**Automatic rotary soldering machine for motor stators**

**Who needs it and why**
- Makers of small motors solder each stator's star-point tab by hand, with uneven joints and fumes at the operator's face.
- They want a six-station rotary machine. An operator loads it; it fluxes, solders and unloads by itself.
- Their own fitters maintain it with hand tools and catalogue spares.

**The work**
- Flat can 30 wide, 24 high and 45 mm long, up to 1 mm short; up to 0.3 kg.
- One tab, 11 x 8 x 1 mm, stands out from the middle of one end.

**Targets**
- Five stators a minute, two shifts a day.
- Badly seated work is never soldered. Work left in after unloading is noticed before the next loading.
- A worn work-holder can be changed without realigning the machine.
- At most 1,700 wide, 1,500 deep and 2,300 mm high, with doors shut; at most 450 kg.
- Loading height 850 to 1,050 mm.

**Connections**
- 230 V single phase, 16 A; air at 0.5 MPa.
- Fume extraction at the roof: four M5 on a 140 mm circle, airway at least 100 mm.

**Safety**
- IEC 60204-1 for the electrics, ISO 13855 for safety distances.
- Guarded except where work goes in and comes out.
- An interrupted cycle must not leave the hot tip on the work.

**Cost, volume and maker**
- 20 machines a year, at a middle price. Cost matters, but a stopped line costs the customer more.
- We build custom production equipment. Our mill takes 1,000 x 500 mm, and this volume pays for no moulds or casting patterns.

---

## What the brief asks of the mechanics

Five stators a minute leaves 12 s each. Over 4,000 hours a year that is 1.2 million stators, or 200,000 turns of the table. The tip must meet an 8 mm wide tab every time, so the stations need a table that stops in one place and holders that repeat.

Seen from above, the work travels clockwise: load at the front, then flux, seat check, solder, unload, empty check.

## Where the disc stands

The work runs at radius 280 on a 540 x 15 mm disc. A central disc would put loading 320 mm behind the front. It would also leave the soldering slide, whose back end is 540 mm from the axis, only 20 mm from the guard's inner line at 560. I move the axis 125 mm forward, so loading is 195 mm inside. The nest's floor is 945 mm above the ground.

## Main choices

| Choice | Taken | Alternative, and why it loses |
|---|---|---|
| Indexing | Globoidal cam indexer | Air-driven table: its end stop takes ½ x 1.3 kg m² x (3.7 rad/s)² = 9 J at every step |
| Clamping | Spring shuts, fixed pusher opens | Cylinder in each fixture: needs air through the rotating disc |
| Operator's safety | Two-hand control | Light curtain: needs 2,000 mm/s x 0.14 s = 280 mm, but the front is about 160 mm from the work |
| Table plate | 20 mm aluminium, 78 kg | Steel: 226 kg, which takes the machine past 500 kg |
| Unloading | Straight belt axis | Swinging arm: sweeps an arc beside the soldering head |

## A disc without hoses

A bell crank presses the can against the lip of its nest. The spring has 1.2 mm wire, a mean diameter of 7.8 and 16 active coils, which gives 2.7 N/mm. Fitted 10 mm short it pushes 27 N. Through arms of 40 and 25 mm the jaw gives 43 N. Normal indexing pulls the work with under 3 N.

A push rod under the lever's tail opens the clamp by about 5 mm. At rest it leaves 4 mm under the tail, so the jaw can follow a can about 1.4 mm short (4 x 25 / 68, less a little for the lever's arc). Three fixed pushers serve all six fixtures, at loading, unloading and the empty check.

Each fixture sits on a round and a diamond pin with four M6 screws. The pins stand 5 mm high, and there is 7 mm under the disc to lift the fixture off them. It then draws out through the left doors, once the disc is jogged half a step so that no pusher's arm or stand is in the way.

## Indexer on a table too big for the mill

The table has to be routed and its dowel holes reamed from a jig, so their distance will scatter. The indexer is therefore ordered with one round seat and one slot 1 mm longer, pointing at the first. The pair locates closely, yet takes ±0.5 mm along the line of the dowels.

A motor near 1,400 rpm with 15:1 gearing turns the cam at 93 rpm. Its 270° of motion takes 0.48 s. The cam holds the disc through the other 90°, and a flag and switch stop the motor there.

## Forces against drives

| Axis | Needs | Has |
|---|---|---|
| Index | 1.3 kg m² x 25 rad/s² = 33 N m | 70 N m |
| Pushers | 46 N spring x 40 / 57 = 32 N, plus 4 N weight | 85 N |
| Flux slide | 1.5 kg x 4 m/s² = 6 N | 85 N |
| Seat probe | 3 N weight + 2 N gauge | 150 N |
| Iron approach | 2 kg x 4 m/s² = 8 N | 85 N |
| Iron stroke | 4 N weight + 4 N at the tip | 85 N |
| Wire feed | 5 N drag x 10 mm = 0.05 N m | 0.3 N m |
| Unloader | 2 kg x 3 m/s² = 6 N | 50 N |
| Lift | 0.6 kg, about 10 N | 150 N |
| Gripper | 4 N / (2 x 0.2) = 10 N a jaw | 35 N |

A pusher's peak of 100 N at 290 mm tips the disc with 29 N m. The two tapered roller bearings on the indexer's output, about 83 mm apart, share that as 350 N each.

## Catching bad work before heat reaches it

A two-beam eye looks for the work, and for work standing high, before fluxing. Then a sprung gauge touches the can: seated work presses it 3 mm, work on the nest's rim 12.5 mm. A key on the lever holds up work loaded the wrong way round. Rejected work rides back to the operator.

At the empty check a sensor rides on the pusher's arm. Lowered it sees the nest, raised it sees any tab left behind.

## Bringing the tip to the tab

The iron comes in at 45°. Its slides give 50 mm of approach and 30 mm of stroke, and a cross stage sets it 3 mm either way. Two arc slots centred on the joint let the angle change without moving the tip. Drawn back, the tip dips into an air-blown cleaning cup. The hood's rim hangs about 170 mm above the joint.

## What is made, and how

Twenty machines a year means cutting from stock.

| Pieces | Material | Process and its demands |
|---|---|---|
| Cabinet frame | S235 tube, 65 and 40 mm square | Sawn and welded; covers get 7 mm holes for M5 |
| Skins, cabinet doors, control box | DC01 | Laser cut, the doors and box folded |
| Table plate, disc | 6061 | Routed; both exceed 500 mm |
| Fixtures, uprights, stands | 6061 | Mostly milled from two sides; 12 mm plates take M5 in the edge |
| Guard, beam | 6063 T-slot profile | Sawn, drilled or end-tapped |
| Panes | Polycarbonate | Routed; room left for growth with heat |
| Hood, duct, chute, dross tray | 304 | Laser cut, then folded or rolled |
| Levers, push rods | 42CrMo4 | Milled or turned; hardened where they meet |
| Clamp springs | Spring steel | Coiled |
| Nests | Phenolic laminate | Milled; draws little heat from the joint |
| Gripper fingers | Acetal | Milled; does not mark the can |

Indexer, gearmotor, cylinders, slides, iron, wire feeder, flux valves and all electrics are bought.

## Stopping, cables and hoses

The nearer start button's shroud is √(220² + 128²) = 255 mm from the fixtures. At 1,600 mm/s the disc must stop within 0.15 s. I estimate 0.14 s: relay 0.02, brake 0.03, run-down 0.09.

Releasing a button cuts the drives and valve coils but leaves air on. Of the cylinders' valves, only the iron stroke's has a spring return, so the tip lifts. The others stay put, which keeps the loading clamp open. But a stroke already begun then runs on to its end, so the shutter called for below must keep hands out until it has.

An emergency stop also dumps the air that lifts the tip. The iron's valve therefore draws on a 0.1 l reserve behind a check valve. Lifting fills 5 cm³ of cylinder and at most 10 cm³ of hose, which leaves (0.6 x 100 + 0.1 x 15) / 115 - 0.1 = 0.43 MPa. On 173 mm² that is about 75 N, against a weight of 4 N. Fitters empty the reserve by a hand vent.

Most of the mains gear sits in a closed box in the cabinet. Leads drop through holes in the table, the small ones bushed. Only the unloader needs an energy chain, with one air tube and one cable.

## Building and servicing it

The frame is welded, drilled and coated, then takes its partitions, electrics and air set. Table, indexer, disc, fixtures and stations follow. The guard's posts and sills come before the unloader, its right pane and roof after. Doors, rear cover, operator panel and front pane come last.

The solder reel comes off behind a thumb screw and the dross tray lifts out. The drive pulley has no upper flange, so the endless belt slips off upward.

## Check against the brief

| Target | Verdict |
|---|---|
| Five a minute | To be tested: about 5 s of machine moves plus 4 s loading leave 3 s of the 12 for heating the joint and working the shutter |
| Two shifts | To be tested: spring wire sees 1.23 x 8 x 46 x 7.8 / (π x 1.2³) = 650 MPa with the clamp open |
| Can size, 1 mm short, 0.3 kg | Met: nest 30.4 wide, follows 1.4 mm; 0.3 kg needs 10 N a jaw, of 35 N |
| Bad seating, left-in work | Sensing provided; to be tested |
| Holder change | To be tested with a spare: pins locate it |
| Size | Met: about 1,510 x 1,310 x 2,061 mm |
| Mass | Estimated 366 kg; to be weighed |
| Loading height | Met: 945 mm |
| Power | Met: rated at 2,000 W, or 9 A |
| Air | Met: 16 mm bore gives 100 N at 0.5 MPa; the most needed is a pusher's 36 N |
| Extraction | Met: 113 mm airway, four M5 on 140 |
| IEC 60204-1 | To be tested |
| ISO 13855 | To be tested: stopping time measured on each machine |
| Guarding | Missed: a fixed pane closes the front's 1,120 x 815 mm, far more than loading needs, down to an opening of 300 x 260 mm, but that opening needs a shutter. The unloader's opening, 458 x 270 mm and partly filled, is to be tested |
| Tip off the work | Provided when a button is released, and at an emergency stop by the iron's air reserve; to be tested |
| Middle price | Not costed |
| Even joints, no fumes at the face | To be tested: sample joints from all six fixtures, and the air flow the hood needs |
| Hand tools, catalogue spares | Partly missed: the screws take hand tools, but nests, levers, push rods, clamp springs and gripper fingers are made to our drawings; a set of spares has to be agreed with the buyer |

One weak spot stays open until the rate is proven: the operator cannot load while the machine solders. If the 3 s prove too short, the loading place needs a screen of its own, and the soldering must run without the buttons held, so that both can go on at once. Two other weak spots must go.

Two-hand control protects only the person holding the buttons. A shutter must close the loading opening and stay locked until all motion has stopped. Its drive, its lock and its closing force are still to be worked out.

The unloader moves outside the guard, with up to 75 N. A fixed tunnel must cover it as far as the chute's foot, within the 190 mm of width still free (1,700 - 1,510). Its mouth has to be worked out together with the chute, for the last stator waits only about 100 mm under the carriage's path.

To the buyer: the model that follows does not yet have the shutter or the tunnel. Both hold up its release.

design.py (build123d, millimetres) builds the pieces and their assembly, and ends with product, the parts list, where each made piece names the folder of its shop programs. Part 1 of 6:

FILE: design.py
"""Six-station rotary soldering machine for small motor stators."""

from math import cos, degrees, hypot, radians, sin, sqrt

from build123d import *


# ---------------------------------------------------------------- screws and holes
PITCH = {3: 0.5, 4: 0.7, 5: 0.8, 6: 1, 8: 1.25, 10: 1.5, 12: 1.75, 16: 2}
TAP_DRILL = {3: 2.5, 4: 3.3, 5: 4.2, 6: 5, 8: 6.8, 10: 8.5, 12: 10.2, 16: 14}
CLEARANCE = {3: 3.4, 4: 4.5, 5: 5.5, 6: 6.6, 8: 9, 10: 11, 16: 17.5}
COUNTERBORE = {3: 6.5, 4: 8, 5: 9.5, 6: 11, 8: 14.5, 10: 18}
CAP_HEAD = {3: 5.5, 4: 7, 5: 8.5, 6: 10, 8: 13, 10: 16}  # ISO 4762
BUTTON_HEAD = {3: 5.7, 4: 7.6, 5: 9.5, 6: 10.5, 8: 14}  # ISO 7380
KEY = {3: 2.5, 4: 3, 5: 4, 6: 5, 8: 6, 10: 8, 12: 10}
HEAD_SUNK = {3: 4.5, 4: 5, 5: 6, 6: 7, 10: 10.5}
NUT = {4: (7, 3.2), 6: (10, 5.2), 12: (18, 6), 16: (24, 14.8)}  # across flats and height; the M12 is a thin nut
WASHER = {3: (3.2, 7, 0.5), 5: (5.3, 10, 1), 6: (6.4, 12, 1.6)}  # ISO 7089
LARGE_WASHER, LEAF_WASHER, LUG_T = (5.3, 15, 1.2), (4.3, 12, 1), 0.8  # ISO 7093 for M5 and M4; ring terminal and its lock washer
LOOSE_HOLE = {4: 6, 5: 7, 10: 12}  # what is screwed to the welded frame can shift 1 mm each way
RIVET_NUT, CLINCH_HOLE = (7, 8.6, 9), 5.4  # M5: body, countersunk head, length as set; M4
LEAD_IN, DOWEL_PRESS, BUSH_PRESS = 0.4, 0.02, 0.03  # m6 pins go into holes that are reamed under size
UP, DOWN, PX, NX, PY, NY = (0, 0, 1), (0, 0, -1), (1, 0, 0), (-1, 0, 0), (0, 1, 0), (0, -1, 0)
RIGHT, REAR, LEFT, FRONT = 0, 90, 180, 270
BOTH = (1, -1)

# ---------------------------------------------------------------- cabinet
HALF, SKIN = 600, 2
TUBE, TUBE_WALL, TUBE_R = 65, 3, 5
FRAME = HALF - SKIN
POST_AT, INNER = FRAME - TUBE / 2, FRAME - TUBE
FRAME_Z, TABLE_Z, TABLE_T, PAD_T = 110, 730, 20, 10
FRAME_TOP = TABLE_Z - TABLE_T
FRAME_MID, FRAME_H = (FRAME_Z + FRAME_TOP) / 2, FRAME_TOP - FRAME_Z
LOW_RAIL, TOP_RAIL = FRAME_Z + TUBE / 2, FRAME_TOP - TUBE / 2
FOOT_PLATE, FOOT_D = 75, 100
FLOOR_Z = FRAME_Z + TUBE_R
UPRIGHT, BAY = 40, 255
UPRIGHT_H, MULLION_H = FRAME_TOP - TUBE - FLOOR_Z - SKIN, FRAME_H - 2 * TUBE
PARTITION_Z, PARTITION_SCREW_Z = (195, 640), (230, 605)
NOTCH_W, NOTCH_Z, NOTCH_R = 780, 545, 15  # leads cross the partitions through a notch
SKIN_SCREW_Z = (177, 353, 670)
COVER_SCREWS, SPARE_SCREWS = (-372, 0, 372), [(-356, 685), (-332, 685)]
OPENING, DOOR_GAP, DOOR_T, DOOR_DEPTH = (1018, 404), 3, 1.5, 18
DOOR_W, DOOR_H = (OPENING[0] - 3 * DOOR_GAP) / 2, OPENING[1] - 2 * DOOR_GAP
DOOR_MID = (DOOR_GAP + DOOR_W) / 2
DOOR_HINGE, DOOR_HINGE_Y = ((OPENING[0] - DOOR_GAP) / 2, -4.1), 165
HINGE_NECK, HINGE_L, HINGE_PIN, KNUCKLE, KNUCKLE_PLAY = (5, 10), 48.4, (4, 50), 20, 0.5
HINGE_LEAF, HINGE_LEAF_SCREWS = (21, 28, 4), [(-15, j * 7) for j in BOTH]
LATCH_AT, LATCH_CUT, LATCH_RIM, LATCH_SCREWS, LATCH_DRIVE, TONGUE_T = 52, (22, 56), 6, (-36, 36), 8, 5
FOAM, FOAM_SHUT = (20, 380, 3), 2  # the shut doors squeeze a strip on the mullion by a third
TONGUE_Z = DOOR_DEPTH + FOAM_SHUT + UPRIGHT  # the tongue turns in behind the mullion
BUTTON_AT, BUTTON_BOX, BUTTON_Z, BRACKET_T = 230, (100, 64, 55), 632, 3
BUTTON_BRACKET_SCREWS, BUTTON_BRACKET_Z, BUTTON_BOX_SCREWS = (-30, 30), 682, (-38, 38)
BUTTON_OUT = 39  # from the frame's face to the middle of the box
BUTTON_SHROUD = (42, 46, 20)  # ISO 13851: only a finger or palm from above reaches a start button
PANEL_Y, PANEL, PANEL_SCREWS, PANEL_LEAD = -330, (200, 140, 75), (-110, 110), (12, 632)  # on the left sill; size and height of its lead's spout
FAN, FAN_DEPTH, FAN_HOLES, FAN_Z = 120, 38, 105, 572  # standard 120 mm fan
FAN_GUARD_T, FAN_BRACKET_SCREWS, FAN_BRACKET_REACH = 1.6, (-40, 40), 20
GAUGE_AT = (392, -555)
REAR_FITTINGS = {"Isolator": (-480, 200), "Mains inlet": (-480, -110), "Air inlet": (400, -110)}  # IEC 60204-1: the isolator's handle is over 600 high
FITTING_CUT, FITTING_SCREWS = 46, (-30, 30)
FITTING_DEPTH, GLAND_Y, GLAND = {"Isolator": 55, "Mains inlet": 30, "Air inlet": 16}, (11.5, -11.5), (16, 8, 25)  # M16 x 1.5: thread, its length, height
TABLE_PORTS, PORT_D = [(-490, -485), (490, -485), (490, 495), (-490, 495), (-470, -398)], 50
TABLE_EARTH = (-380, 420)

# ---------------------------------------------------------------- guard
PROFILE, GUARD_H, PANE_T = 40, 895, 5
SLOT = {  # T-slot profiles: opening, lip, cavity, shoulder, core, floor, core hole, corner void
    40: (8.2, 4.3, 20.4, 11.8, 8.8, 14.4, 6.8, 5.5),
    30: (6.2, 2.5, 15, 8.7, 6.5, 10.8, 5, 4)}
LIP, SLOT_FLOOR = SLOT[40][1], SLOT[40][4]
GUARD_AT, GUARD_IN = HALF - PROFILE / 2, HALF - PROFILE
ROOF_Z = TABLE_Z + GUARD_H
GUARD_LOW, GUARD_TOP, GUARD_MID = TABLE_Z + PROFILE / 2, ROOF_Z - PROFILE / 2, TABLE_Z + GUARD_H / 2
SILL_SCREWS, END_THREAD = (-400, 400), 20
ROOF_BAR_X, HANGER_X, HANGER_Y = -95, -GUARD_IN + PROFILE / 2, (-20, 530)
SHELF_Z, SHELF_T = 1310, 3
SHELF_L, SHELF_W = HANGER_Y[1] - HANGER_Y[0] - PROFILE, ROOF_BAR_X - HANGER_X + PROFILE
SHELF_MID = ((ROOF_BAR_X + HANGER_X) / 2, sum(HANGER_Y) / 2)
SHELF_SCREWS = [(i * (SHELF_W - PROFILE) / 2, j * 200) for i in BOTH for j in BOTH]
BOX, BOX_T, BOX_LIP = (400, 495, 122), 1.5, 25
BOX_FLOOR_SCREWS = [(i * 160, j * 200) for i in BOTH for j in BOTH]
BOX_SIDE_SCREWS, BOX_SIDE_Z, BOX_PORT, BOX_PORT_D = (-170, 170), 16, (-130, 205), 32
BOX_BASE_X = BOX[0] / 2 - BOX_T - 0.3 - 2 * SKIN  # the cover slips over it with 0.3 a side
CONTROLLER, CONTROLLER_SCREWS = (200, 160, 85), (-108, 108)
STILE, STRIP_BACK, STRIP_DEPTH = 30, 2, 8.5  # the glazing strip's back takes up the pane's growth with heat
SASH_W, SASH_H = GUARD_IN - 4, GUARD_H - 2 * PROFILE - 2 * DOOR_GAP
SASH_X = (1 + STILE / 2, 1 + SASH_W - STILE / 2)  # centre lines of the two stiles
SASH_MID, SASH_Y = sum(SASH_X) / 2, (SASH_H - STILE) / 2
SASH_HINGE, SASH_HINGE_Y, LEAF_T = (GUARD_IN - DOOR_GAP / 2, -7.5), 280, 6
HANDLE_RISE, HANDLE_SCREWS, CATCH_X, STRIKE_SCREW, STRIKE_T = 17, 52, 85, 26, 3
DOOR_STOP_X, DOOR_STOP_L = 500, 45
SIDE_PANE_T, SIDE_PANE_IN, PASS_Y, PASS_Z = 8, 10, -102, 1040  # depth in the slots; corner of the unloader's opening
CLIP_L, CLIP_FLOOR, HEADER_CLIPS, SILL_CLIPS, POST_CLIPS = 30, 2, (-378, 0, 378), (20, 480), [(1, 1195), (1, 1405), (-1, 1300)]  # rear or front post, and height
SIDE_PANE_X = GUARD_AT + SIDE_PANE_T / 2
ROOF_SCREWS = {"left": [(-GUARD_AT, y) for y in (-400, 130, 400)] + [(x, j * GUARD_AT) for x in (-450, -170) for j in BOTH],
               "right": [(GUARD_AT, y) for y in (-400, 0, 400)] + [(x, j * GUARD_AT) for x in (0, 420) for j in BOTH]}
ROOF_HOLE = 7  # lets the panes grow with heat
LOAD_OPENING = (300, 260, 1030)  # in the front pane: width, height, and height of its middle
FRONT_SCREWS = [(x, z) for x in (-350, 0, 350) for z in (GUARD_LOW, GUARD_TOP)] + [(i * GUARD_AT, z) for i in BOTH for z in (930, 1180, 1430)]
LAMP_Y, LAMP_L, LAMP_SCREWS = -340, 460, (-24, 24)
TOWER_AT, TOWER_Z, TOWER_D, TOWER_SCREWS = 34, 1575, 60, (-12, 12)
TOWER_LEAD = (540, 1565)  # where its lead passes the side pane

# ---------------------------------------------------------------- indexer and disc
HUB_AT = (50, -125)
STATIONS = [(FRONT + 60 * k) % 360 for k in range(6)]
LOAD, EMPTY, UNLOAD, SOLDER, PROBE, FLUX = STATIONS
DISC_D, DISC_T, DISC_TOP = 540, 15, 175
SPIGOT_D, FLANGE_D, FLANGE_PCD = 50, 90, 70
FLANGE_SCREWS = [(FLANGE_PCD / 2 * cos(radians(a)), FLANGE_PCD / 2 * sin(radians(a))) for a in STATIONS]
FLANGE_PIN, BIG_PIN = (FLANGE_PCD / 2, 0), (8, 24)  # the spigot centres the disc, and one diamond pin clocks it
HOUSING, HOUSING_BACK, HOUSING_H, HOUSING_WALL = 60, 150, 120, 10
CAM_Y, CAM_Z, CAM_SHAFT_D, FOLLOWER_REACH = 80, 50, 20, 46
HOUSING_SCREWS = [(i * 48, y) for i in BOTH for y in (-48, 138)]
HOUSING_DOWELS, HOUSING_PIN = [(20, -53), (-20, 140)], (8, 30)  # the first dowel places the indexer and the second clocks it
HOUSING_SEAT, HOUSING_SLOT = (HOUSING_PIN[0] + 0.02, 14), 1  # width and depth of the dowels' seats; the indexer is ordered with the second as a slot, this much longer
ADAPTER_T, GEARHEAD, GEARHEAD_SUNK, MOTOR_END = 16, (84, 115, 90), 6, 300
ADAPTER_SCREWS = [(i * 52, j * 22) for i in BOTH for j in BOTH]
GEARHEAD_SCREWS = [(i * 35, j * 35) for i in BOTH for j in BOTH]
FLAG_X, FLAG_T, FLAG_R, FLAG_ANGLE, DWELL_SWITCH_Z, DWELL_SCREWS = 80, 3, 46, 60, 98, (-14, 14)

# ---------------------------------------------------------------- fixture: x outward from the work's centre, z from the disc's top
WORK_R = 280
FIXTURE_X, FIXTURE_W, FIXTURE_H, FIXTURE_CORNER = (-96, 27), 90, 35, 20
STEP_X, STEP_H, TAIL_FLOOR = -44, 10, 8
SEAT_X, SEAT_Y, SEAT_DOWEL_X = (-80, -30), 30, -55
SMALL_PIN, NEST_PINS = (6, 20), [(19, j * 24) for j in BOTH]  # a round and a diamond pin locate each fixture and each nest
NEST_X, NEST_W, NEST_H, NEST_FLOOR, NEST_SCREWS = -20, 66, 14.5, 5, [(-8, j * 24.5) for j in BOTH]
NEST_PLAY, NEST_LEAD_IN = 0.4, 2
WORK_X, WORK_W, WORK_H, TAB_L, TAB_W, TAB_T = (-23, 22), 30, 24, 11, 8, 1
WORK_Z = FIXTURE_H + NEST_FLOOR + WORK_H / 2
PIVOT, LEVER_T, LEVER_HUB, LEVER_SLOT, TAIL_SLOT, LEVER_OPEN = (-54, 22), 12, 9, 12.3, 13.5, 11.4
NOSE_Z, NOSE_KEY = 47, (2, 16)  # the lever pushes below the rim of the nest, so the work can't tip; its key stands back and above
CLEVIS_W, CLEVIS_TOP, CLEVIS_BACK, WING = 32, 80, 18, (30, 80, 18)
SPRING_Z, SPRING_D, SPRING_WIRE, SPRING_COILS, SPRING_FREE, SPRING_FITTED = 62, 9, 1.2, 16, 44, 34
SPRING_SUNK = 4  # depth of the spring's pocket in the lever
PRELOAD_L, PRELOAD_IN = 20, 12  # the set screw behind the spring, and its depth in the clevis
SPRING_SEAT = FIXTURE_X[0] + PRELOAD_IN + SPRING_FITTED
ROD_X, ROD_D, ROD_L, ROD_HEAD, ROD_LIFT = 10, 10, 76, (15, 9), 15  # 4 mm under the shut lever's tail: the nose follows work that is 1.4 mm short
ROD_BUSH, ROD_GUIDED, PIN_D, PIN_BUSH_D = (14, 16), 50, 6, 10  # a bush at each end of the rod's guided length
GUIDE_X, GUIDE_W, GUIDE_H, GUIDE_NECK, GUIDE_SCREWS = -35, 80, 67, -8, [(8, j * 22) for j in BOTH]
LEDGE_GAP = 7  # under the disc: a fixture lifts off its pins, which stand 5 high, and draws out

# ---------------------------------------------------------------- bought actuators
TWIN, TWIN_RODS, TWIN_PLATE = (21, 54, 90), 14, 10  # twin-rod cylinder, 16 mm bore
TWIN_MOUNT, TWIN_SUNK, TWIN_PLATE_SCREWS = (15, 40), 5, (-7, 7)
TWIN_PORTS, TWIN_PORT_Y = [(5.5, 70), (15.5, 20)], -33
TWIN_TOP = TWIN[2] + 1 + TWIN_PLATE
SLIDE_W, SLIDE_BODY_H, SLIDE_H, SLIDE_MID = 50, 22, 30, 40  # air slide table, 16 mm bore
SLIDE_MOUNT = [(-SLIDE_MID + i * 25, j * 18) for i in BOTH for j in BOTH]
SLIDE_FOOT_SCREWS, SLIDE_PLATE, SLIDE_PLATE_SCREWS = (-22, 22), (1, 9), [(16, j * 12) for j in BOTH]
SLIDE_PORTS, SLIDE_PORT_L = (8, 22, 36), 10  # from the rear end, on one side: two throttles and the lead of the reed switches
PUSH_SLIDE, SHORT_SLIDE, LONG_SLIDE = (80, 20), (80, 30), (110, 50)  # length and stroke
PUSH_STROKE, PROBE_STROKE, LIFT_STROKE, JAW_STROKE, JAW_GAP = PUSH_SLIDE[1], 20, 40, 4, 3
UNLOAD_STROKE, UNLOAD_TRAVEL = 280, 255  # from buffer to buffer; to where it lets go, with the arm 28 mm from the side pane
STAGE_H, STAGE_BASE, STAGE_TRAVEL, STAGE_GRIP = 18, 9, 3, 3  # cross stage under the soldering head
STAGE_WAYS, STAGE_WAY = (-13, 13), (4, 7, 3)  # width at root and crest, and height
CUSHION = 1.5  # the iron meets the work this far before its stroke ends, and its own spring gives; drawn rigid
IRON_TRAVEL = SHORT_SLIDE[1] - CUSHION
PROBE_RANGE, PROBE_PRESSED, PROBE_H = 15, 3, 40  # seated work presses the tip in 3 mm, work on the nest's rim 12.5

# ---------------------------------------------------------------- stations: x outward from the disc's axis, z from the table
PLATE, THICK_PLATE = 12, 15
PUSHERS = {LOAD: 342, EMPTY: 402, UNLOAD: 342}  # radius of each slide's back
PUSHER_Z, PUSHER_FOOT_X, PUSHER_FOOT_W, PUSHER_UPRIGHT_H = 112, 296, 84, 95
PUSH_ARM_Z, PUSHER_HOSE_Y = PUSHER_Z + SLIDE_PLATE[1], -56
PUSHER_FOOT_SCREWS, EDGE_SCREWS = [(312, j * 32) for j in BOTH], (-14, 14)
PUSH_ARM_W, PUSH_ARM_T, PUSH_DROP, PUSH_TOE = 40, 14, (317, 327), (280, 75, 85)
ARM_GRIP, STATION_SENSOR_X = 8, 347
POST_D, POST_L, TALL_POST_L, POST_THREAD, POST_SUNK = 20, 105, 170, 18, 8.5
FLANGE_FOOT, FOOT_BOSS, FOOT_SEAT = (56, 8), (32, 28), 20
FOOT_SCREWS = [(22 * cos(radians(a)), 22 * sin(radians(a))) for a in (60, 180, 300)]
STAND_BASE, STAND_TOP, STAND_POSTS = (100, 84), (100, SLIDE_W), (-28, 28)
POST_SOCKET = (POST_D + 0.1, 2)  # locates a post in each plate of a stand
STAND_T = THICK_PLATE + POST_SOCKET[1]
STAND_SCREWS = [(i * 40, j * 34) for i in BOTH for j in BOTH]
STAND_H = 2 * THICK_PLATE + POST_L
SLIDE_TOP = STAND_H + SLIDE_H
FLUX_STAND, SOLDER_STAND = (498, -38), (470, 38)
SHOE, SHOE_EDGE, SHOE_SUNK, SHOE_SCREWS = 64, 9, 7, (-10, 10)
CLAMP_L, CLAMP_W, CLAMP_H, CLAMP_SCREWS, BARREL_D = 47, 48, 17, (-18, 18), 24
CAP_SCREWS, CLAMP_GRIP, CAP_GRIP = [(i * 16, y) for i in BOTH for y in CLAMP_SCREWS], 7, 12
FLUX_CLAMP_X, FLUX_SPREAD = 474, 34
FLUX_X, FLUX_GAP = 310.5, 1  # at full stroke both needles stand square to the tab, so near that a drop bridges the gap
TAB_Z = DISC_TOP + WORK_Z
SENSOR_POST, SENSOR_AIM, SENSOR_BLOCK, EYE_SCREWS = (501, 95), 25, (54, 30, 35), [(-28, 14), (-28, 29)]
PROBE_POSTS, PROBE_DECK, PROBE_X, PROBE_Z = [(455, j * 52) for j in BOTH], (385, 480, 150), 455, 155
DECK_SUNK, PROBE_UPRIGHT_H, PLUNGER_X = 9, 95, 285
JOINT_X, JOINT_Z, IRON_ANGLE, IRON_REACH = 308, TAB_Z + 0.7, 45, 95  # the soldered joint; tip to the middle of the clamp
IRON_SWING = 15  # lets the iron lean 30 to 45 degrees from upright
ARC_PIN = (6, PLATE + 0.2, 9.5)  # shoulder, its length, thread
CUP_X, CUP_Y, CUP_H, CUP_WALL, CUP_LIP = (-27, 23), (-13, 31), 49, 3, (2, 1.5)  # x inward from the post
CUP_WINDOW, CUP_LID_SCREWS, TRAY_T, TRAY_H, TRAY_PLAY, TRAY_KNOB_Z = ((-23, -1.5), (-9, 21)), (-17, 13), 1, 22, 0.75, 12
CUP_JET, JET_THREAD, JET_SPOUT = (1, 43), 7, (4, 22, 25)  # spout: diameter, length, and how far its mouth points down at the tip
MAST_AT, MAST, MAST_H, MAST_SCREW_Z, REEL_Z, SPINDLE = (120, 385), 25, 290, 270, 140, (18, 47)
REEL_KNOB = (30, 6, 16)  # DIN 653 M8: head, its height, thread
FEEDER_PLATE_T, FEEDER_AT, FEEDER, FEEDER_SCREWS, GUIDE_EYE = 6, (48, 222), (56, 80, 48), (-34, 34), (127, 282)
FEED_WHEEL_X, WIRE_X = 6, -4.5
DUCT_AT, DUCT_D, DUCT_T, DUCT_Z = (HUB_AT[0], 215), 115, 1, (1207, 1636)
DUCT_PLATE, DUCT_FLANGE_T, HOOD_RIM, HOOD_H = 130, 5, (190, 160), 80
DUCT_SCREWS = [(i * 54, j * 54) for i in BOTH for j in BOTH]
DUCT_PCD, DUCT_TURN = 140, 32  # four free M5 threads take the flange of the works' extraction
DUCT_MATE = [(DUCT_PCD / 2 * cos(radians(a)), DUCT_PCD / 2 * sin(radians(a))) for a in range(DUCT_TURN, 360, 90)]

# ---------------------------------------------------------------- unloader: x along its travel, from the disc's axis
BEAM_X, BEAM_Y, BEAM_Z = (275, 700), 190, 160
BEAM_TOP = BEAM_Z + PROFILE / 2
BEAM_POSTS, BEAM_SCREWS = (321, 418), (350, 390)
CARRIAGE_X, CARRIAGE_L, CARRIAGE_T, CARRIAGE_Y = 346, 60, 10, (-26, 36)
SWITCH_FLAG, SWITCH_FLAG_SCREWS = (20, 48), (-5, 5)
RAIL_HOLES, RAIL_H, BLOCK_H, BLOCK_SCREWS = range(326, 650, 40), 10, 16, [(i * 12.5, j * 12.5) for i in BOTH for j in BOTH]  # MGN15H
CARRIAGE_Z, RAIL_SCREWS = BEAM_TOP + BLOCK_H, RAIL_HOLES[::2]
END_BLOCK, END_BLOCK_SCREWS, END_BLOCK_SUNK, BUFFER_T = (38, 30, 27), (-11.5, 11.5), 9, 3
END_BLOCK_X = (CARRIAGE_X - CARRIAGE_L / 2 - BUFFER_T - END_BLOCK[0] / 2,
               CARRIAGE_X + UNLOAD_STROKE + CARRIAGE_L / 2 + BUFFER_T + END_BLOCK[0] / 2)
BELT_Z, BELT_W, BELT_T, BELT_CENTRES, PULLEY_R = 218, 10, 1.5, 450, 15.5  # T5-1000 on 20 teeth
STEPPER_X, STEPPER, MOUNT_T = END_BLOCK_X[0] + BELT_CENTRES, (57, 76), 8
STEPPER_SCREWS, STEPPER_PILOT = [(i * 47.14 / 2, j * 47.14 / 2) for i in BOTH for j in BOTH], 38.1  # NEMA 23
PULLEY_TEETH, BELT_PITCH = 20, 5
BELT_CLAMP, BELT_CLAMP_SCREWS, TOOTHED_PLATE = (14, 23, 3), (-8.2, 8.2), (17, 4)
COVER_Z, COVER_X, COVER_Y, COVER_CORNER = 235, (272, 774), (-32.5, 21), 10  # the inner corner is cut back from the work's way
CARRIAGE_SLOT = (195.2, 207)  # the gaps along the belt are under 12 mm
SKIRT_X, SKIRT_Z, SKIRT_SCREWS, SKIRT_GAP = (285, 712), (150, 206), (296, 680), -COVER_Y[0] - DOOR_T - PROFILE / 2
ARM_Y, ARM_SCREWS, ARM_Z, ARM_RISER, ARM_PAD = 214, (-18, 18), (254, 282), (168, 190), (120, 392)
GRIPPER_TOP, GRIPPER, GRIPPER_EARS, ADAPTER = 335, (24, 44, 39), (-17, 17), (48, 43, 10)
PICK = (WORK_R * cos(radians(UNLOAD - EMPTY)), WORK_R * sin(radians(UNLOAD - EMPTY)))
LIFT_TOP = GRIPPER_TOP + ADAPTER[2] + TWIN_TOP
FINGER, FINGER_SCREWS, FINGER_SCREW_Z = (16, 8, 26.5), (-4, 4), -46  # they end 3 mm over the nest
ARM_VALVE_SCREWS, ARM_VALVE_OFFSET = (242, 274), 2
CHAIN, CHAIN_ROOM, CHAIN_R, CHAIN_PITCH, CHAIN_LINKS = (21, 10), (16, 7), 28, 17, 15  # energy chain on the belt cover: outside and inside
CHAIN_END, CHAIN_LUG, CHAIN_SCREWS = 30, (27, 3), [(i * 7.5, -21) for i in BOTH]  # its end brackets: length, reach and thickness of the lug
CHAIN_RUNS = [(CHAIN_LINKS * CHAIN_PITCH - radians(180) * CHAIN_R - i * UNLOAD_STROKE / 2) / 2 for i in BOTH]  # upper and lower; the fixed end lies at half the stroke
CHAIN_ENDS = [(run + CHAIN_END / 2, i * CHAIN_R - CHAIN[1] / 2) for i, run in zip(BOTH, CHAIN_RUNS)]  # the seat of each end bracket, from the loop's centre
CHAIN_X, CHAIN_Y, CHAIN_Z = CARRIAGE_X + CARRIAGE_L / 2 - CHAIN_END - CHAIN_RUNS[0], 8, COVER_Z + DOOR_T + CHAIN[1] / 2 + CHAIN_R
CHAIN_BRACKET_BACK, CHAIN_BRACKET_DROP = ARM_Y - BEAM_Y - CHAIN_Y, 34  # from the upper seat to the arm's face, and down to its screws
CHUTE_AT, CHUTE_L, CHUTE_W, CHUTE_SLOPE, CHUTE_SCREWS, STRIP_SCREWS = (368, 180), 290, 67.5, 25, (510, 580), (300, 685)  # it starts just under the carriage
CHUTE_H, CHUTE_BACK, CHUTE_END, LINER_T, END_PAD_T, FULL_AT = 22, (14, 110), 40, 5, 10, 112  # outer wall, both ends of the inner wall, end wall

# ---------------------------------------------------------------- electrics and air set
CASE_AT, CASE, CASE_T, PILLAR, LID_LIP = (-135, 372), (730, 334), 1.5, (7, 140, 7), 15  # the control box; pillar: across flats, length, thread
CASE_SCREWS = [(i * (CASE[0] / 2 - 12), j * (CASE[1] / 2 - 12)) for i in BOTH for j in BOTH]
ENTRY_X, ENTRY_Z, ENTRY_D = (-350, -150, 95, 180), 50, 63  # sealed cable entries in its top: mains, drives, and two for signals
ENTRY_HOLES = [(r * cos(radians(a)), r * sin(radians(a))) for r, step in ((22, 40), (9, 90)) for a in range(0, 360, step)]
DIN_Z, DIN_SPAN, DIN_SCREWS, TROUGH_Z = 375, (-490, 226), (-470, -135, 190), 250
DEVICES = {  # place along the rail, width, height, depth
    "Earth terminals": (-460, 50, 50, 45), "Breaker": (-413, 36, 85, 70), "Contactor": (-368, 45, 80, 85), "Inverter": (-300, 72, 140, 130),
    "Power supply": (-234, 40, 125, 113), "Safety relay": (-198, 23, 100, 110), "Two-hand relay": (-172, 23, 100, 110), "Feeder driver": (-140, 34, 118, 76),
    "Unloader driver": (-102, 34, 118, 76), "PLC": (-16, 130, 90, 83), "Terminal strip": (138, 170, 85, 70)}
MANIFOLD_AT, MANIFOLD, AIR_SET_AT, AIR_SET = (260, 440), (230, 80, 60), (330, 300), (150, 110, 60)
RESERVE_AT, RESERVE, RESERVE_SCREWS, RESERVE_PORTS = (455, 425), (110, 40, 44), (-63, 63), (-45, -10)  # the iron's air reserve stands upright: length, diameter, depth
TANK_AT, TANK_SCREWS = (455, 150), (-68, 68)
MANIFOLD_SCREWS, AIR_SET_SCREWS = ([(i * (size[0] / 2 + 8), 0) for i in BOTH] for size in (MANIFOLD, AIR_SET))

# ---------------------------------------------------------------- threads in thin walls: place and way of each nut
COVER_NUTS = [((TUBE / 2, 0, z), NX) for z in COVER_SCREWS]
RIVET_NUTS = {
    "Frame post": [((TUBE / 2, 0, z - FRAME_Z), NX) for z in SKIN_SCREW_Z],
    "Cover rail": COVER_NUTS,
    "Gauge rail": COVER_NUTS + [((-GAUGE_AT[1] - POST_AT, TUBE / 2, -GAUGE_AT[0]), NY)],
    "Button rail": [((TUBE / 2, -10, z), NX) for z in COVER_SCREWS]
    + [((TUBE / 2, BUTTON_BRACKET_Z - TOP_RAIL, i * BUTTON_AT + x), NX) for i in BOTH for x in BUTTON_BRACKET_SCREWS]
    + [((TUBE / 2 - FAN_DEPTH + FAN_BRACKET_REACH, -TUBE / 2, x), PY) for x in FAN_BRACKET_SCREWS]
    + [((TUBE / 2, z - TOP_RAIL, -x), NX) for x, z in SPARE_SCREWS],
    "Upright": [((UPRIGHT / 2, 0, z - FLOOR_Z - SKIN), NX) for z in PARTITION_SCREW_Z]}
CLINCH_NUTS = {
    "Floor": [((TANK_AT[0], TANK_AT[1] + y, 0), UP) for y in TANK_SCREWS],
    "Electrics plate": [((x, z, 0), UP) for x in DIN_SCREWS for z in (DIN_Z, TROUGH_Z)] + [((CASE_AT[0] + x, CASE_AT[1] + y, 0), UP) for x, y in CASE_SCREWS],
    "Air plate": [((x + dx, z, 0), UP) for (x, z), holes in ((MANIFOLD_AT, MANIFOLD_SCREWS), (AIR_SET_AT, AIR_SET_SCREWS)) for dx, _ in holes]
    + [((RESERVE_AT[0], RESERVE_AT[1] + s, 0), UP) for s in RESERVE_SCREWS],
    "Rear cover": [((x + dx, y, SKIN), DOWN) for x, y in REAR_FITTINGS.values() for dx in FITTING_SCREWS],
    "Shelf": [(p, UP) for p in [(x, y, 0) for x, y in BOX_FLOOR_SCREWS] + [(x, 0, 0) for x in CONTROLLER_SCREWS]],
    "Box base": [((i * (BOX_BASE_X + SKIN), y, BOX_SIDE_Z), (i, 0, 0)) for i in BOTH for y in BOX_SIDE_SCREWS],
    "Belt cover": [((CHAIN_X + CHAIN_ENDS[1][0] + x - END_BLOCK_X[0], -CHAIN_Y - y, DOOR_T), DOWN) for x, y in CHAIN_SCREWS],
    "Chain bracket": [((x, -y, SKIN), DOWN) for x, y in CHAIN_SCREWS]}


# ================================================================ features
HOLES, FLANGES = [], []  # the holes and folded flanges of the pieces built so far
ON_FLOOR = (Align.CENTER, Align.CENTER, Align.MIN)


def lift(points, z):
    return [(x, y, z) for x, y in points]


def pad(xs, ys, zs, mode=Mode.ADD):
    """A block between two values on each axis."""
    with Locations(tuple(sum(v) / 2 for v in (xs, ys, zs))):
        Box(*(abs(v[1] - v[0]) for v in (xs, ys, zs)), mode=mode)


def span(size, middle=0):
    return middle - size / 2, middle + size / 2


def boss(at, way, d, length, mode=Mode.ADD):
    with Locations(Plane(origin=at, z_dir=way)):
        Cylinder(d / 2, length, align=ON_FLOOR, mode=mode)


def bore(at, way, d, length):
    boss(at, way, d, length, Mode.SUBTRACT)


def drilled(points, way, d, depth, through=True, kind="drill", **more):
    for at in points:
        bore(at, way, d, depth)
        HOLES.append(dict(at=tuple(at), way=tuple(way), d=d, depth=depth, through=through, kind=kind, **more))


def clearance(points, way, size, depth, sunk=0):
    """Screw holes, counterbored if the head is sunk."""
    drilled(points, way, CLEARANCE[size], depth)
    if sunk:
        drilled(points, way, COUNTERBORE[size], sunk, through=False, kind="counterbore")


def tapped(points, way, size, depth, through=True):
    drilled(points, way, size, depth, through, "tap")
    if not through:
        for at in points:
            bore(at, way, TAP_DRILL[size], depth + 2 * PITCH[size])


def countersunk(points, way, d, depth, rim, kind="drill"):
    drilled(points, way, d, depth, kind=kind, rim=rim)
    for at in points:
        with Locations(Plane(origin=at, z_dir=way)):
            Cone(rim / 2, d / 2, (rim - d) / 2, align=ON_FLOOR, mode=Mode.SUBTRACT)


def reamed(points, way, d, depth):
    """H7 through holes with a lead-in."""
    countersunk(points, way, d, depth, round(d + 2 * LEAD_IN, 2), "ream")


def rivet_holes(name):
    for at, way in RIVET_NUTS[name]:
        countersunk([at], way, RIVET_NUT[0], TUBE_WALL, RIVET_NUT[1])


def clinch_holes(name, t=SKIN):
    for at, way in CLINCH_NUTS[name]:
        drilled([at], way, CLINCH_HOLE, t)


def flange(a, b, t, length, angle=90, flare=0, far=None):
    """Folds a leg up from the edge a to b of a sheet that lies to its left; inside radius t. far: its length at b, if it tapers."""
    a, b, far = Vector(a), Vector(b), far or length
    along = (b - a).normalized()
    out, rise = Vector(along.Y, -along.X), Vector(0, 0, t)
    hinge = Axis(a + rise * 2, -along)
    add(Solid.revolve(Face(Wire.make_polygon([a, b, b + rise, a + rise])), angle, hinge))
    leg = [a, b, b + out * far + along * flare, a + out * length - along * flare]
    add(Solid.extrude(Face(Wire.make_polygon(leg)), rise).rotate(hinge, angle))
    FLANGES.append(dict(a=tuple(a), b=tuple(b), length=length, far=far, angle=angle, flare=flare))


def outline(corners, plane=Plane.XY):
    """A polygon; a corner's third number is its radius."""
    with BuildSketch(plane) as sketch:
        Polygon(*[c[:2] for c in corners], align=None)
        for x, y, radius in (c for c in corners if len(c) == 3):
            fillet(sketch.vertices().sort_by_distance((x, y, 0))[0], radius)
    return sketch.sketch


def slab(corners, thickness, plane=Plane.XY, mode=Mode.ADD):
    extrude(outline(corners, plane), thickness, dir=plane.z_dir, mode=mode)


def oblong(xs, ys, radius=0):
    corners = [(xs[0], ys[0]), (xs[1], ys[0]), (xs[1], ys[1]), (xs[0], ys[1])]
    return [(*c, radius) for c in corners] if radius else corners


def turned(steps, axis=Axis.Z, mode=Mode.ADD):
    """Revolves (diameter, place along the axis) points."""
    corners = [(d / 2, h) if axis == Axis.Z else (h, d / 2) for d, h in steps]
    revolve(outline(corners, Plane.XZ), axis, mode=mode)


def ring_of(bore_d, outer_d, z0, z1):
    return [(bore_d, z0), (outer_d, z0), (outer_d, z1), (bore_d, z1)]


def hexagon(across_flats, z0, z1, mode=Mode.ADD):
    r = across_flats / sqrt(3)
    slab([(r * cos(radians(a)), r * sin(radians(a))) for a in range(0, 360, 60)], z1 - z0, Plane.XY.offset(z0), mode)


def pipe(points, d, radius):
    """A round bar bent through points."""
    with BuildLine() as path:
        FilletPolyline(*points, radius=radius)
    start = Plane(origin=points[0], z_dir=Vector(points[1]) - Vector(points[0]))
    sweep(Face(Wire.make_circle(d / 2, start)), path.line)


def tube_section(size):
    with BuildSketch() as sketch:
        RectangleRounded(size, size, TUBE_R)
        RectangleRounded(size - 2 * TUBE_WALL, size - 2 * TUBE_WALL, TUBE_R - TUBE_WALL, mode=Mode.SUBTRACT)
    return sketch.sketch


def slot_section(size):
    """The extruded section of a T-slot profile."""
    opening, lip, cavity, shoulder, core, floor, core_hole, void = SLOT[size]
    half = [(core, floor / 2), (shoulder, cavity / 2), (size / 2 - lip, cavity / 2), (size / 2 - lip, opening / 2), (size / 2 + 1, opening / 2)]
    with BuildSketch() as sketch:
        RectangleRounded(size, size, 2)
        with PolarLocations(0, 4):
            Polygon(*[(x, -y) for x, y in half], *half[::-1], align=None, mode=Mode.SUBTRACT)
        with GridLocations(size - void - 3.6, size - void - 3.6, 2, 2):
            Circle(void / 2, mode=Mode.SUBTRACT)
        Circle(core_hole / 2, mode=Mode.SUBTRACT)
    return sketch.sketch


def end_threads(size, *ends):
    """Taps the core hole of a profile at each (z, way)."""
    for z, way in ends:
        drilled([(0, 0, z)], way, 8 if size == PROFILE else 6, END_THREAD, through=False, kind="tap")


def cross_holes(size, places, way):
    """Screw holes across a profile; the head passes the lips and bears on the slot's floor."""
    points = [tuple(Vector(0, 0, z) - Vector(way) * size / 2) for z in places]
    clearance(points, way, 8 if size == PROFILE else 6, size, sunk=SLOT[size][1] + 1)


# ================================================================ frames of reference
def at(origin, z_dir=UP, x_dir=None):
    return Location(Plane(origin=origin, x_dir=x_dir, z_dir=z_dir))


def point(frame, *xyz):
    return tuple(round(v, 4) for v in (frame * Pos(*xyz)).position)


def heading(frame, way):
    return tuple(round(v, 6) for v in (frame * Pos(*way)).position - frame.position)


def along_side(side, out, z):
    """For a rail on one side of the machine: x outward, y up, z along it."""
    return Rot(0, 0, side) * at((out, 0, z), NY, PX)


def on_side(side, z, hand=1):
    """For a panel or door on one side: x toward its hinges, z inward from the outer face."""
    return Rot(0, 0, side) * at((HALF, 0, z), NX, (0, -hand, 0))


def station(angle):
    return HUB * Rot(0, 0, angle)


WORLD = Location()
HUB = Pos(*HUB_AT, TABLE_Z)
CAM = HUB * at((0, CAM_Y, CAM_Z), PX, PY)  # z along the camshaft, y up
FIXTURES = [station(a) * Pos(WORK_R, 0, DISC_TOP) for a in STATIONS]
PUSH_FEET = [station(a) * Pos(r, 0) for a, r in PUSHERS.items()]
PUSH_SLIDES = [f * at((0, 0, PUSHER_Z), PX, UP) for f in PUSH_FEET]
STANDS = [station(FLUX) * Pos(*FLUX_STAND), station(SOLDER) * Pos(*SOLDER_STAND)]
SLIDES = [s * Pos(-SLIDE_MID, 0, STAND_H) * Rot(0, 0, 180) for s in STANDS]
STAGE = STANDS[1] * Pos(-LONG_SLIDE[1], 0, SLIDE_TOP)
SHOES = [STANDS[0] * Pos(0, 0, SLIDE_TOP), STAGE * Pos(0, 0, STAGE_H)]
UPRIGHTS = [s * at((0, SHOE_EDGE + PLATE, 0), NY, PX) for s in SHOES]
NOZZLES = [station(FLUX) * at((FLUX_CLAMP_X, 0, TAB_Z + i * FLUX_SPREAD), PY, NX) for i in (-1, 1)]
VALVES = [NOZZLES[0] * Rot(180, 0, 0), NOZZLES[1]]
IRON_WAY = (-cos(radians(IRON_ANGLE)), 0, -sin(radians(IRON_ANGLE)))
IRON = station(SOLDER) * at((JOINT_X, 0, JOINT_Z), NY, IRON_WAY) * Pos(-IRON_REACH - IRON_TRAVEL, 0, 0)
STROKE_SLIDE = IRON * Pos(SLIDE_MID, 0, -CLAMP_H - SLIDE_H)
PROBE_FRAME = station(PROBE) * Pos(PROBE_X, 0, PROBE_Z) * Rot(0, 0, 180)
TRAVEL = station(EMPTY)
BEAM = TRAVEL * Pos(0, BEAM_Y, 0)
LIFT = TRAVEL * at((PICK[0], ARM_Y + PLATE, LIFT_TOP), DOWN, PY)
GRIP = station(UNLOAD) * Pos(WORK_R, 0, GRIPPER_TOP)
JAWS = [GRIP, GRIP * Rot(0, 0, 180)]
STEPPER_FRAME = BEAM * Pos(STEPPER_X, 0, CARRIAGE_Z)
CHAIN_FRAME = BEAM * Pos(CHAIN_X, CHAIN_Y, CHAIN_Z)
CHAIN_BRACKET = CHAIN_FRAME * at((CHAIN_ENDS[0][0], 0, CHAIN_ENDS[0][1]), DOWN, PX)
CHUTE_FRAME = TRAVEL * Pos(CHUTE_AT[0], BEAM_Y + PROFILE / 2 + DOOR_T + CHUTE_W / 2, CHUTE_AT[1]) * Rot(0, CHUTE_SLOPE, 0)
FLANGE_FEET = [station(FLUX) * Pos(*SENSOR_POST) * Rot(0, 0, SENSOR_AIM), station(SOLDER) * Pos(JOINT_X + LONG_SLIDE[1], 0) * Rot(0, 0, 180),
               BEAM * Pos(BEAM_POSTS[0], 0), BEAM * Pos(BEAM_POSTS[1], 0) * Rot(0, 0, 180)]
EYE_BLOCK, CUP_FRAME = (f * Pos(0, 0, FOOT_SEAT + TALL_POST_L) for f in FLANGE_FEET[:2])
FEED = at((MAST_AT[0], MAST_AT[1] - MAST / 2, TABLE_Z), NY, PX)
FEEDER_FRAME = FEED * Pos(*FEEDER_AT, FEEDER_PLATE_T)
ELECTRIC, AIR = at((-BAY - UPRIGHT / 2, 0, 0), NX, NY), at((BAY + UPRIGHT / 2, 0, 0), PX, PY)
CASE_FRAME = ELECTRIC * Pos(*CASE_AT, SKIN)
CASE_LID = CASE_FRAME * Pos(0, 0, PILLAR[1] + 2 * CASE_T) * Rot(180, 0, 0)
ENTRIES = [CASE_FRAME * at((x - CASE_AT[0], CASE[1] / 2, ENTRY_Z), PY, PX) for x in ENTRY_X]
PANEL_FRAME = on_side(LEFT, GUARD_LOW) * Pos(PANEL_Y, 0)
DOORS = [on_side(s, FRAME_MID, hand) for s in (RIGHT, LEFT) for hand in BOTH]
SASHES = [(on_side(s, GUARD_MID, hand), hand) for s in (LEFT, REAR) for hand in BOTH]
REAR_COVER = on_side(REAR, FRAME_MID)
BUTTONS = [Pos(i * BUTTON_AT, -FRAME - BUTTON_OUT, BUTTON_Z) for i in (-1, 1)]
FAN_FRAME = at((0, -FRAME + FAN_DEPTH, FAN_Z), NY, PX)
SHELF = Pos(*SHELF_MID, SHELF_Z)
BOX_FRAME = SHELF * Pos(0, 0, SHELF_T)
TOWER = Pos(HALF, GUARD_AT, TOWER_Z)
LAMP = Pos(ROOF_BAR_X, LAMP_Y, ROOF_Z - PROFILE)
LEAD_HOLES = {  # where leads and hoses go down through the table
    "motor": point(HUB, -180, 215), "dwell": point(HUB, 90, 140), "eye": point(FLANGE_FEET[0], -29, -30),
    "probe": point(PROBE_FRAME, TWIN[0] / 2 + 1, TWIN_PORT_Y + 1.5), "solder": point(station(SOLDER), 610, 20),
    "cup": point(FLANGE_FEET[1], CUP_JET[0], 58), "feeder": point(FEED, FEEDER_AT[0], 0, 26), "beam": point(BEAM, 370, 0),
    "carriage": point(BEAM, 300, -52), **{a: point(f, SLIDE_BODY_H / 2, PUSHER_HOSE_Y) for a, f in zip(PUSHERS, PUSH_FEET)}}
LEAD_HOLE_D = 22


# ================================================================ cabinet
def make_frame_post():
    with BuildPart() as p:
        extrude(tube_section(TUBE), FRAME_H - PAD_T)
        rivet_holes("Frame post")
    return p.part


def make_plain_rail():
    with BuildPart() as p:
        extrude(tube_section(TUBE), INNER, both=True)
        drilled([(0, -TUBE / 2, 100)], PY, 5, TUBE_WALL)  # vent for welding
    return p.part


def make_cover_rail():
    with BuildPart() as p:
        extrude(tube_section(TUBE), INNER, both=True)
        rivet_holes("Cover rail")
    return p.part


def make_gauge_rail():
    with BuildPart() as p:
        extrude(tube_section(TUBE), INNER, both=True)
        rivet_holes("Gauge rail")
    return p.part


def make_button_rail():
    with BuildPart() as p:
        extrude(tube_section(TUBE), INNER, both=True)
        rivet_holes("Button rail")
    return p.part


def make_upright():
    with BuildPart() as p:
        extrude(tube_section(UPRIGHT), UPRIGHT_H)
        rivet_holes("Upright")
    return p.part


def make_mullion():
    with BuildPart() as p:
        extrude(tube_section(UPRIGHT), MULLION_H)
        drilled([(-UPRIGHT / 2, 0, 60)], PX, 5, TUBE_WALL)  # vent for welding
    return p.part


def make_foot_plate():
    with BuildPart() as p:
        slab(oblong(span(FOOT_PLATE), span(FOOT_PLATE), TUBE_R), PAD_T)
        clearance([(0, 0, PAD_T)], DOWN, 16, PAD_T)
    return p.part


def make_top_pad():
    with BuildPart() as p:
        slab(oblong(span(TUBE), span(TUBE), TUBE_R), PAD_T)
        tapped([(0, 0, PAD_T)], DOWN, 10, PAD_T)
    return p.part


def make_floor():
    with BuildPart() as p:
        slab(oblong(span(2 * INNER), span(2 * INNER)), SKIN)
        clinch_holes("Floor")
    return p.part


PARTITION_SCREWS = [(i * (INNER - UPRIGHT / 2), z, SKIN) for i in BOTH for z in PARTITION_SCREW_Z]


def partition(name):
    slab(oblong(span(2 * INNER), PARTITION_Z, 3), SKIN)
    slab(oblong(span(NOTCH_W), (NOTCH_Z, FRAME_TOP), NOTCH_R), SKIN, mode=Mode.SUBTRACT)
    drilled(PARTITION_SCREWS, DOWN, LOOSE_HOLE[5], SKIN)
    clinch_holes(name)


def make_electrics_plate():
    with BuildPart() as p:
        partition("Electrics plate")
    return p.part


def make_air_plate():
    with BuildPart() as p:
        partition("Air plate")
    return p.part

def make_edge_trim():
    """Keeps the leads off the cut edge of a partition."""
    with BuildPart() as p:
        pad(span(NOTCH_W - 2 * NOTCH_R), (-5, 2), (-1.5, SKIN + 1.5))
        pad(span(NOTCH_W), (-5, 0), (0, SKIN), Mode.SUBTRACT)
    return p.part


SKIN_SCREWS = [(i * POST_AT, z - FRAME_MID, 0) for i in BOTH for z in SKIN_SCREW_Z]
REAR_SCREWS = [(x, z - FRAME_MID, 0) for x in COVER_SCREWS for z in (LOW_RAIL, TOP_RAIL)]


def skin():
    slab(oblong(span(2 * FRAME), span(FRAME_H), 2), SKIN)
    slab(oblong(span(OPENING[0]), span(OPENING[1]), 2), SKIN, mode=Mode.SUBTRACT)
    for y in (-DOOR_HINGE_Y, DOOR_HINGE_Y):  # the hinges pass through to the posts
        slab(oblong(span(2 * (DOOR_HINGE[0] + HINGE_NECK[1] + 2)), span(HINGE_L + 4, y), 1), SKIN, mode=Mode.SUBTRACT)
    drilled(SKIN_SCREWS, UP, LOOSE_HOLE[5], SKIN)


def make_side_skin():
    with BuildPart() as p:
        skin()
    return p.part


def make_left_skin():
    with BuildPart() as p:
        skin()
        drilled([(PANEL_Y, PANEL_LEAD[1] - FRAME_MID, 0)], UP, PANEL_LEAD[0] + 3, SKIN)
    return p.part


def make_rear_cover():
    with BuildPart() as p:
        slab(oblong(span(2 * HALF), span(FRAME_H), 2), SKIN)
        for x, y in REAR_FITTINGS.values():
            slab(oblong(span(FITTING_CUT, x), span(FITTING_CUT, y), 2), SKIN, mode=Mode.SUBTRACT)
        clinch_holes("Rear cover")
        drilled(REAR_SCREWS, UP, LOOSE_HOLE[5], SKIN)
    return p.part


def pan(width, height, depth, t):
    """A sheet with four folded edges, by its outside sizes."""
    corners = oblong(span(width - 4 * t), span(height - 4 * t))
    slab(corners, t)
    for a, b in zip(corners, corners[1:] + corners[:1]):
        flange(a, b, t, depth - 2 * t)


def make_cabinet_door():
    with BuildPart() as p:
        pan(DOOR_W, DOOR_H, DOOR_DEPTH, DOOR_T)
        slab(oblong(span(LATCH_CUT[0], LATCH_AT - DOOR_MID), span(LATCH_CUT[1]), 1), DOOR_T, mode=Mode.SUBTRACT)
        clearance([(LATCH_AT - DOOR_MID, y, 0) for y in LATCH_SCREWS], UP, 4, DOOR_T)
        drilled([(DOOR_HINGE[0] - DOOR_MID + x, j * DOOR_HINGE_Y + y, 0) for j in BOTH for x, y in HINGE_LEAF_SCREWS], UP, LOOSE_HOLE[4], DOOR_T)
    return p.part


def make_door_hinge():
    """Frame half, about its pin along y; it is cranked behind the skin and welded to the post."""
    behind, fork = SKIN + 0.5 - DOOR_HINGE[1], KNUCKLE / 2 + KNUCKLE_PLAY
    with BuildPart() as p:
        for j in BOTH:
            boss((0, j * fork, 0), (0, j, 0), 8, HINGE_L / 2 - fork)
            pad((0, HINGE_NECK[0]), (j * fork, j * HINGE_L / 2), (0, -DOOR_HINGE[1]))
        pad(HINGE_NECK, span(HINGE_L), (0, behind))
        pad((HINGE_NECK[0], INNER - DOOR_HINGE[0]), span(HINGE_L), (behind, behind + 9))
        bore((0, -HINGE_L / 2, 0), PY, HINGE_PIN[0] - DOWEL_PRESS, HINGE_L)
    return p.part


def make_door_foam():
    with BuildPart() as p:
        pad(span(FOAM[0]), span(FOAM[1]), (-FOAM[2], 0))
    return p.part


def make_door_hinge_leaf():
    """Screwed to the door from behind, and drawn tight once the door hangs true."""
    (length, width, t), face = HINGE_LEAF, -DOOR_HINGE[1]
    with BuildPart() as p:
        boss((0, -KNUCKLE / 2, 0), PY, 8, KNUCKLE)
        pad((-HINGE_NECK[0], 0), span(KNUCKLE), (face - 3, face))
        slab(oblong((-length, -HINGE_NECK[0]), span(width), 2), t, Plane.XY.offset(face - t))
        bore((0, -KNUCKLE / 2, 0), PY, HINGE_PIN[0] + 0.2, KNUCKLE)
        tapped(lift(HINGE_LEAF_SCREWS, face), DOWN, 4, t)
    return p.part


def make_latch_case():
    with BuildPart() as p:
        slab(oblong(span(28), span(85), 6), LATCH_RIM, Plane.XY.offset(-LATCH_RIM))
        slab(oblong(span(LATCH_CUT[0]), span(LATCH_CUT[1]), 1), 14)
        boss((0, 0, 0), UP, 18, TONGUE_Z - 4)
        bore((0, 0, -LATCH_RIM), UP, 12.1, TONGUE_Z + LATCH_RIM)
        drilled([(0, y, 0) for y in LATCH_SCREWS], DOWN, 4, LATCH_RIM - 0.8, through=False, kind="tap")
    return p.part


def make_latch_handle():
    with BuildPart() as p:
        slab(oblong(span(16), span(60), 7), 4, Plane.XY.offset(-LATCH_RIM - 4.1))
        boss((0, -18, -LATCH_RIM - 4.1), DOWN, 13, 2)  # key barrel
        pad(span(1.5), span(8, -18), (-LATCH_RIM - 7, -LATCH_RIM - 2), Mode.SUBTRACT)
        boss((0, 0, TONGUE_Z), DOWN, 12, TONGUE_Z + LATCH_RIM + 0.1)
        pad(span(LATCH_DRIVE), span(LATCH_DRIVE), (TONGUE_Z, TONGUE_Z + TONGUE_T - 0.2))
        tapped([(0, 0, TONGUE_Z + TONGUE_T - 0.2)], DOWN, 5, 14, through=False)
    return p.part


def make_latch_tongue():
    with BuildPart() as p:
        slab(oblong((8 - LATCH_AT, 10), span(20), 5), TONGUE_T)
        pad(span(LATCH_DRIVE + 0.2), span(LATCH_DRIVE + 0.2), (0, TONGUE_T), Mode.SUBTRACT)
    return p.part


def make_levelling_foot():
    with BuildPart() as p:
        turned([(0, 0), (FOOT_D, 0), (FOOT_D, 10), (60, 30), (30, 36), (16, 36), (16, 139), (14, 140), (0, 140)])
        hexagon(46, 42, 60)
    return p.part


def make_button_bracket():
    w, d, _ = BUTTON_BOX
    with BuildPart() as p:
        t, back = BRACKET_T, BUTTON_OUT - 2 * BRACKET_T
        slab([(-w / 2, -d / 2, 4), (w / 2, -d / 2, 4), (w / 2, back), (-w / 2, back)], t)
        flange((w / 2, back), (-w / 2, back), t, 55)
        clearance([(x, BUTTON_OUT - t, BUTTON_BRACKET_Z - BUTTON_Z) for x in BUTTON_BRACKET_SCREWS], PY, 5, t)
        clearance([(x, 0, 0) for x in BUTTON_BOX_SCREWS], UP, 4, t)
        drilled([(0, 0, 0)], UP, 14, t)
    return p.part


def make_button_base():
    w, d, _ = BUTTON_BOX
    with BuildPart() as p:
        slab(oblong(span(w), span(d), 4), 22)
        slab(oblong(span(w - 6), span(d - 6), 2), 10, Plane.XY.offset(12), Mode.SUBTRACT)
        tapped([(x, 0, 0) for x in BUTTON_BOX_SCREWS], UP, 4, 10, through=False)
    return p.part


def make_button_lid():
    w, d, h = BUTTON_BOX
    with BuildPart() as p:
        slab(oblong(span(w), span(d), 4), h - 22, Plane.XY.offset(22))
        fillet(p.edges().group_by(Axis.Z)[-1], 2)
        slab(oblong(span(w - 6), span(d - 6), 2), h - 25, Plane.XY.offset(22), Mode.SUBTRACT)
        drilled([(i * w / 4, 0, h) for i in BOTH], DOWN, 22, 3)  # IEC 60947 22 mm
    return p.part


def make_push_button(shrouded=False):
    with BuildPart() as p:
        turned([(0, -26), (22, -26), (22, 0), (30, 0), (30, 6), (38, 7), (38, 11), (28, 15), (0, 16)])
        if shrouded:
            inside, outside, height = BUTTON_SHROUD
            turned([(30, 0), (outside, 0), (outside, height), (inside, height), (inside, 2), (30, 2)])
    return p.part


def make_operator_panel():
    """A sloping desk: y up from the sill's slot, z into the machine."""
    w, h, depth = PANEL
    top, front = Vector(0, 12, -LEAF_T), Vector(0, -66, -depth)
    with BuildPart() as p:
        slab([(top.Y, 0), (top.Y, top.Z), (front.Y, front.Z, 4), (top.Y - h, -depth, 4), (top.Y - h, 0)], w, Plane.YZ.offset(-w / 2))
        pad(span(w + 40), span(24), (-LEAF_T, 0))
        with Locations(Plane(origin=(top + front) / 2, x_dir=PX, z_dir=(front - top).cross(Vector(NX)))):
            with Locations((30, 0)):
                Box(96, 56, 2, mode=Mode.SUBTRACT)  # 4.3 inch screen
            with Locations((-62, 20), (-62, -20)):
                Cylinder(14, 16)  # reset button and key selector
        boss((0, PANEL_LEAD[1] - GUARD_LOW, 0), UP, PANEL_LEAD[0], 8)
        clearance([(x, 0, -LEAF_T) for x in PANEL_SCREWS], UP, 5, LEAF_T)
    return p.part


FAN_SCREWS = [(i * FAN_HOLES / 2, j * FAN_HOLES / 2) for i in BOTH for j in BOTH]
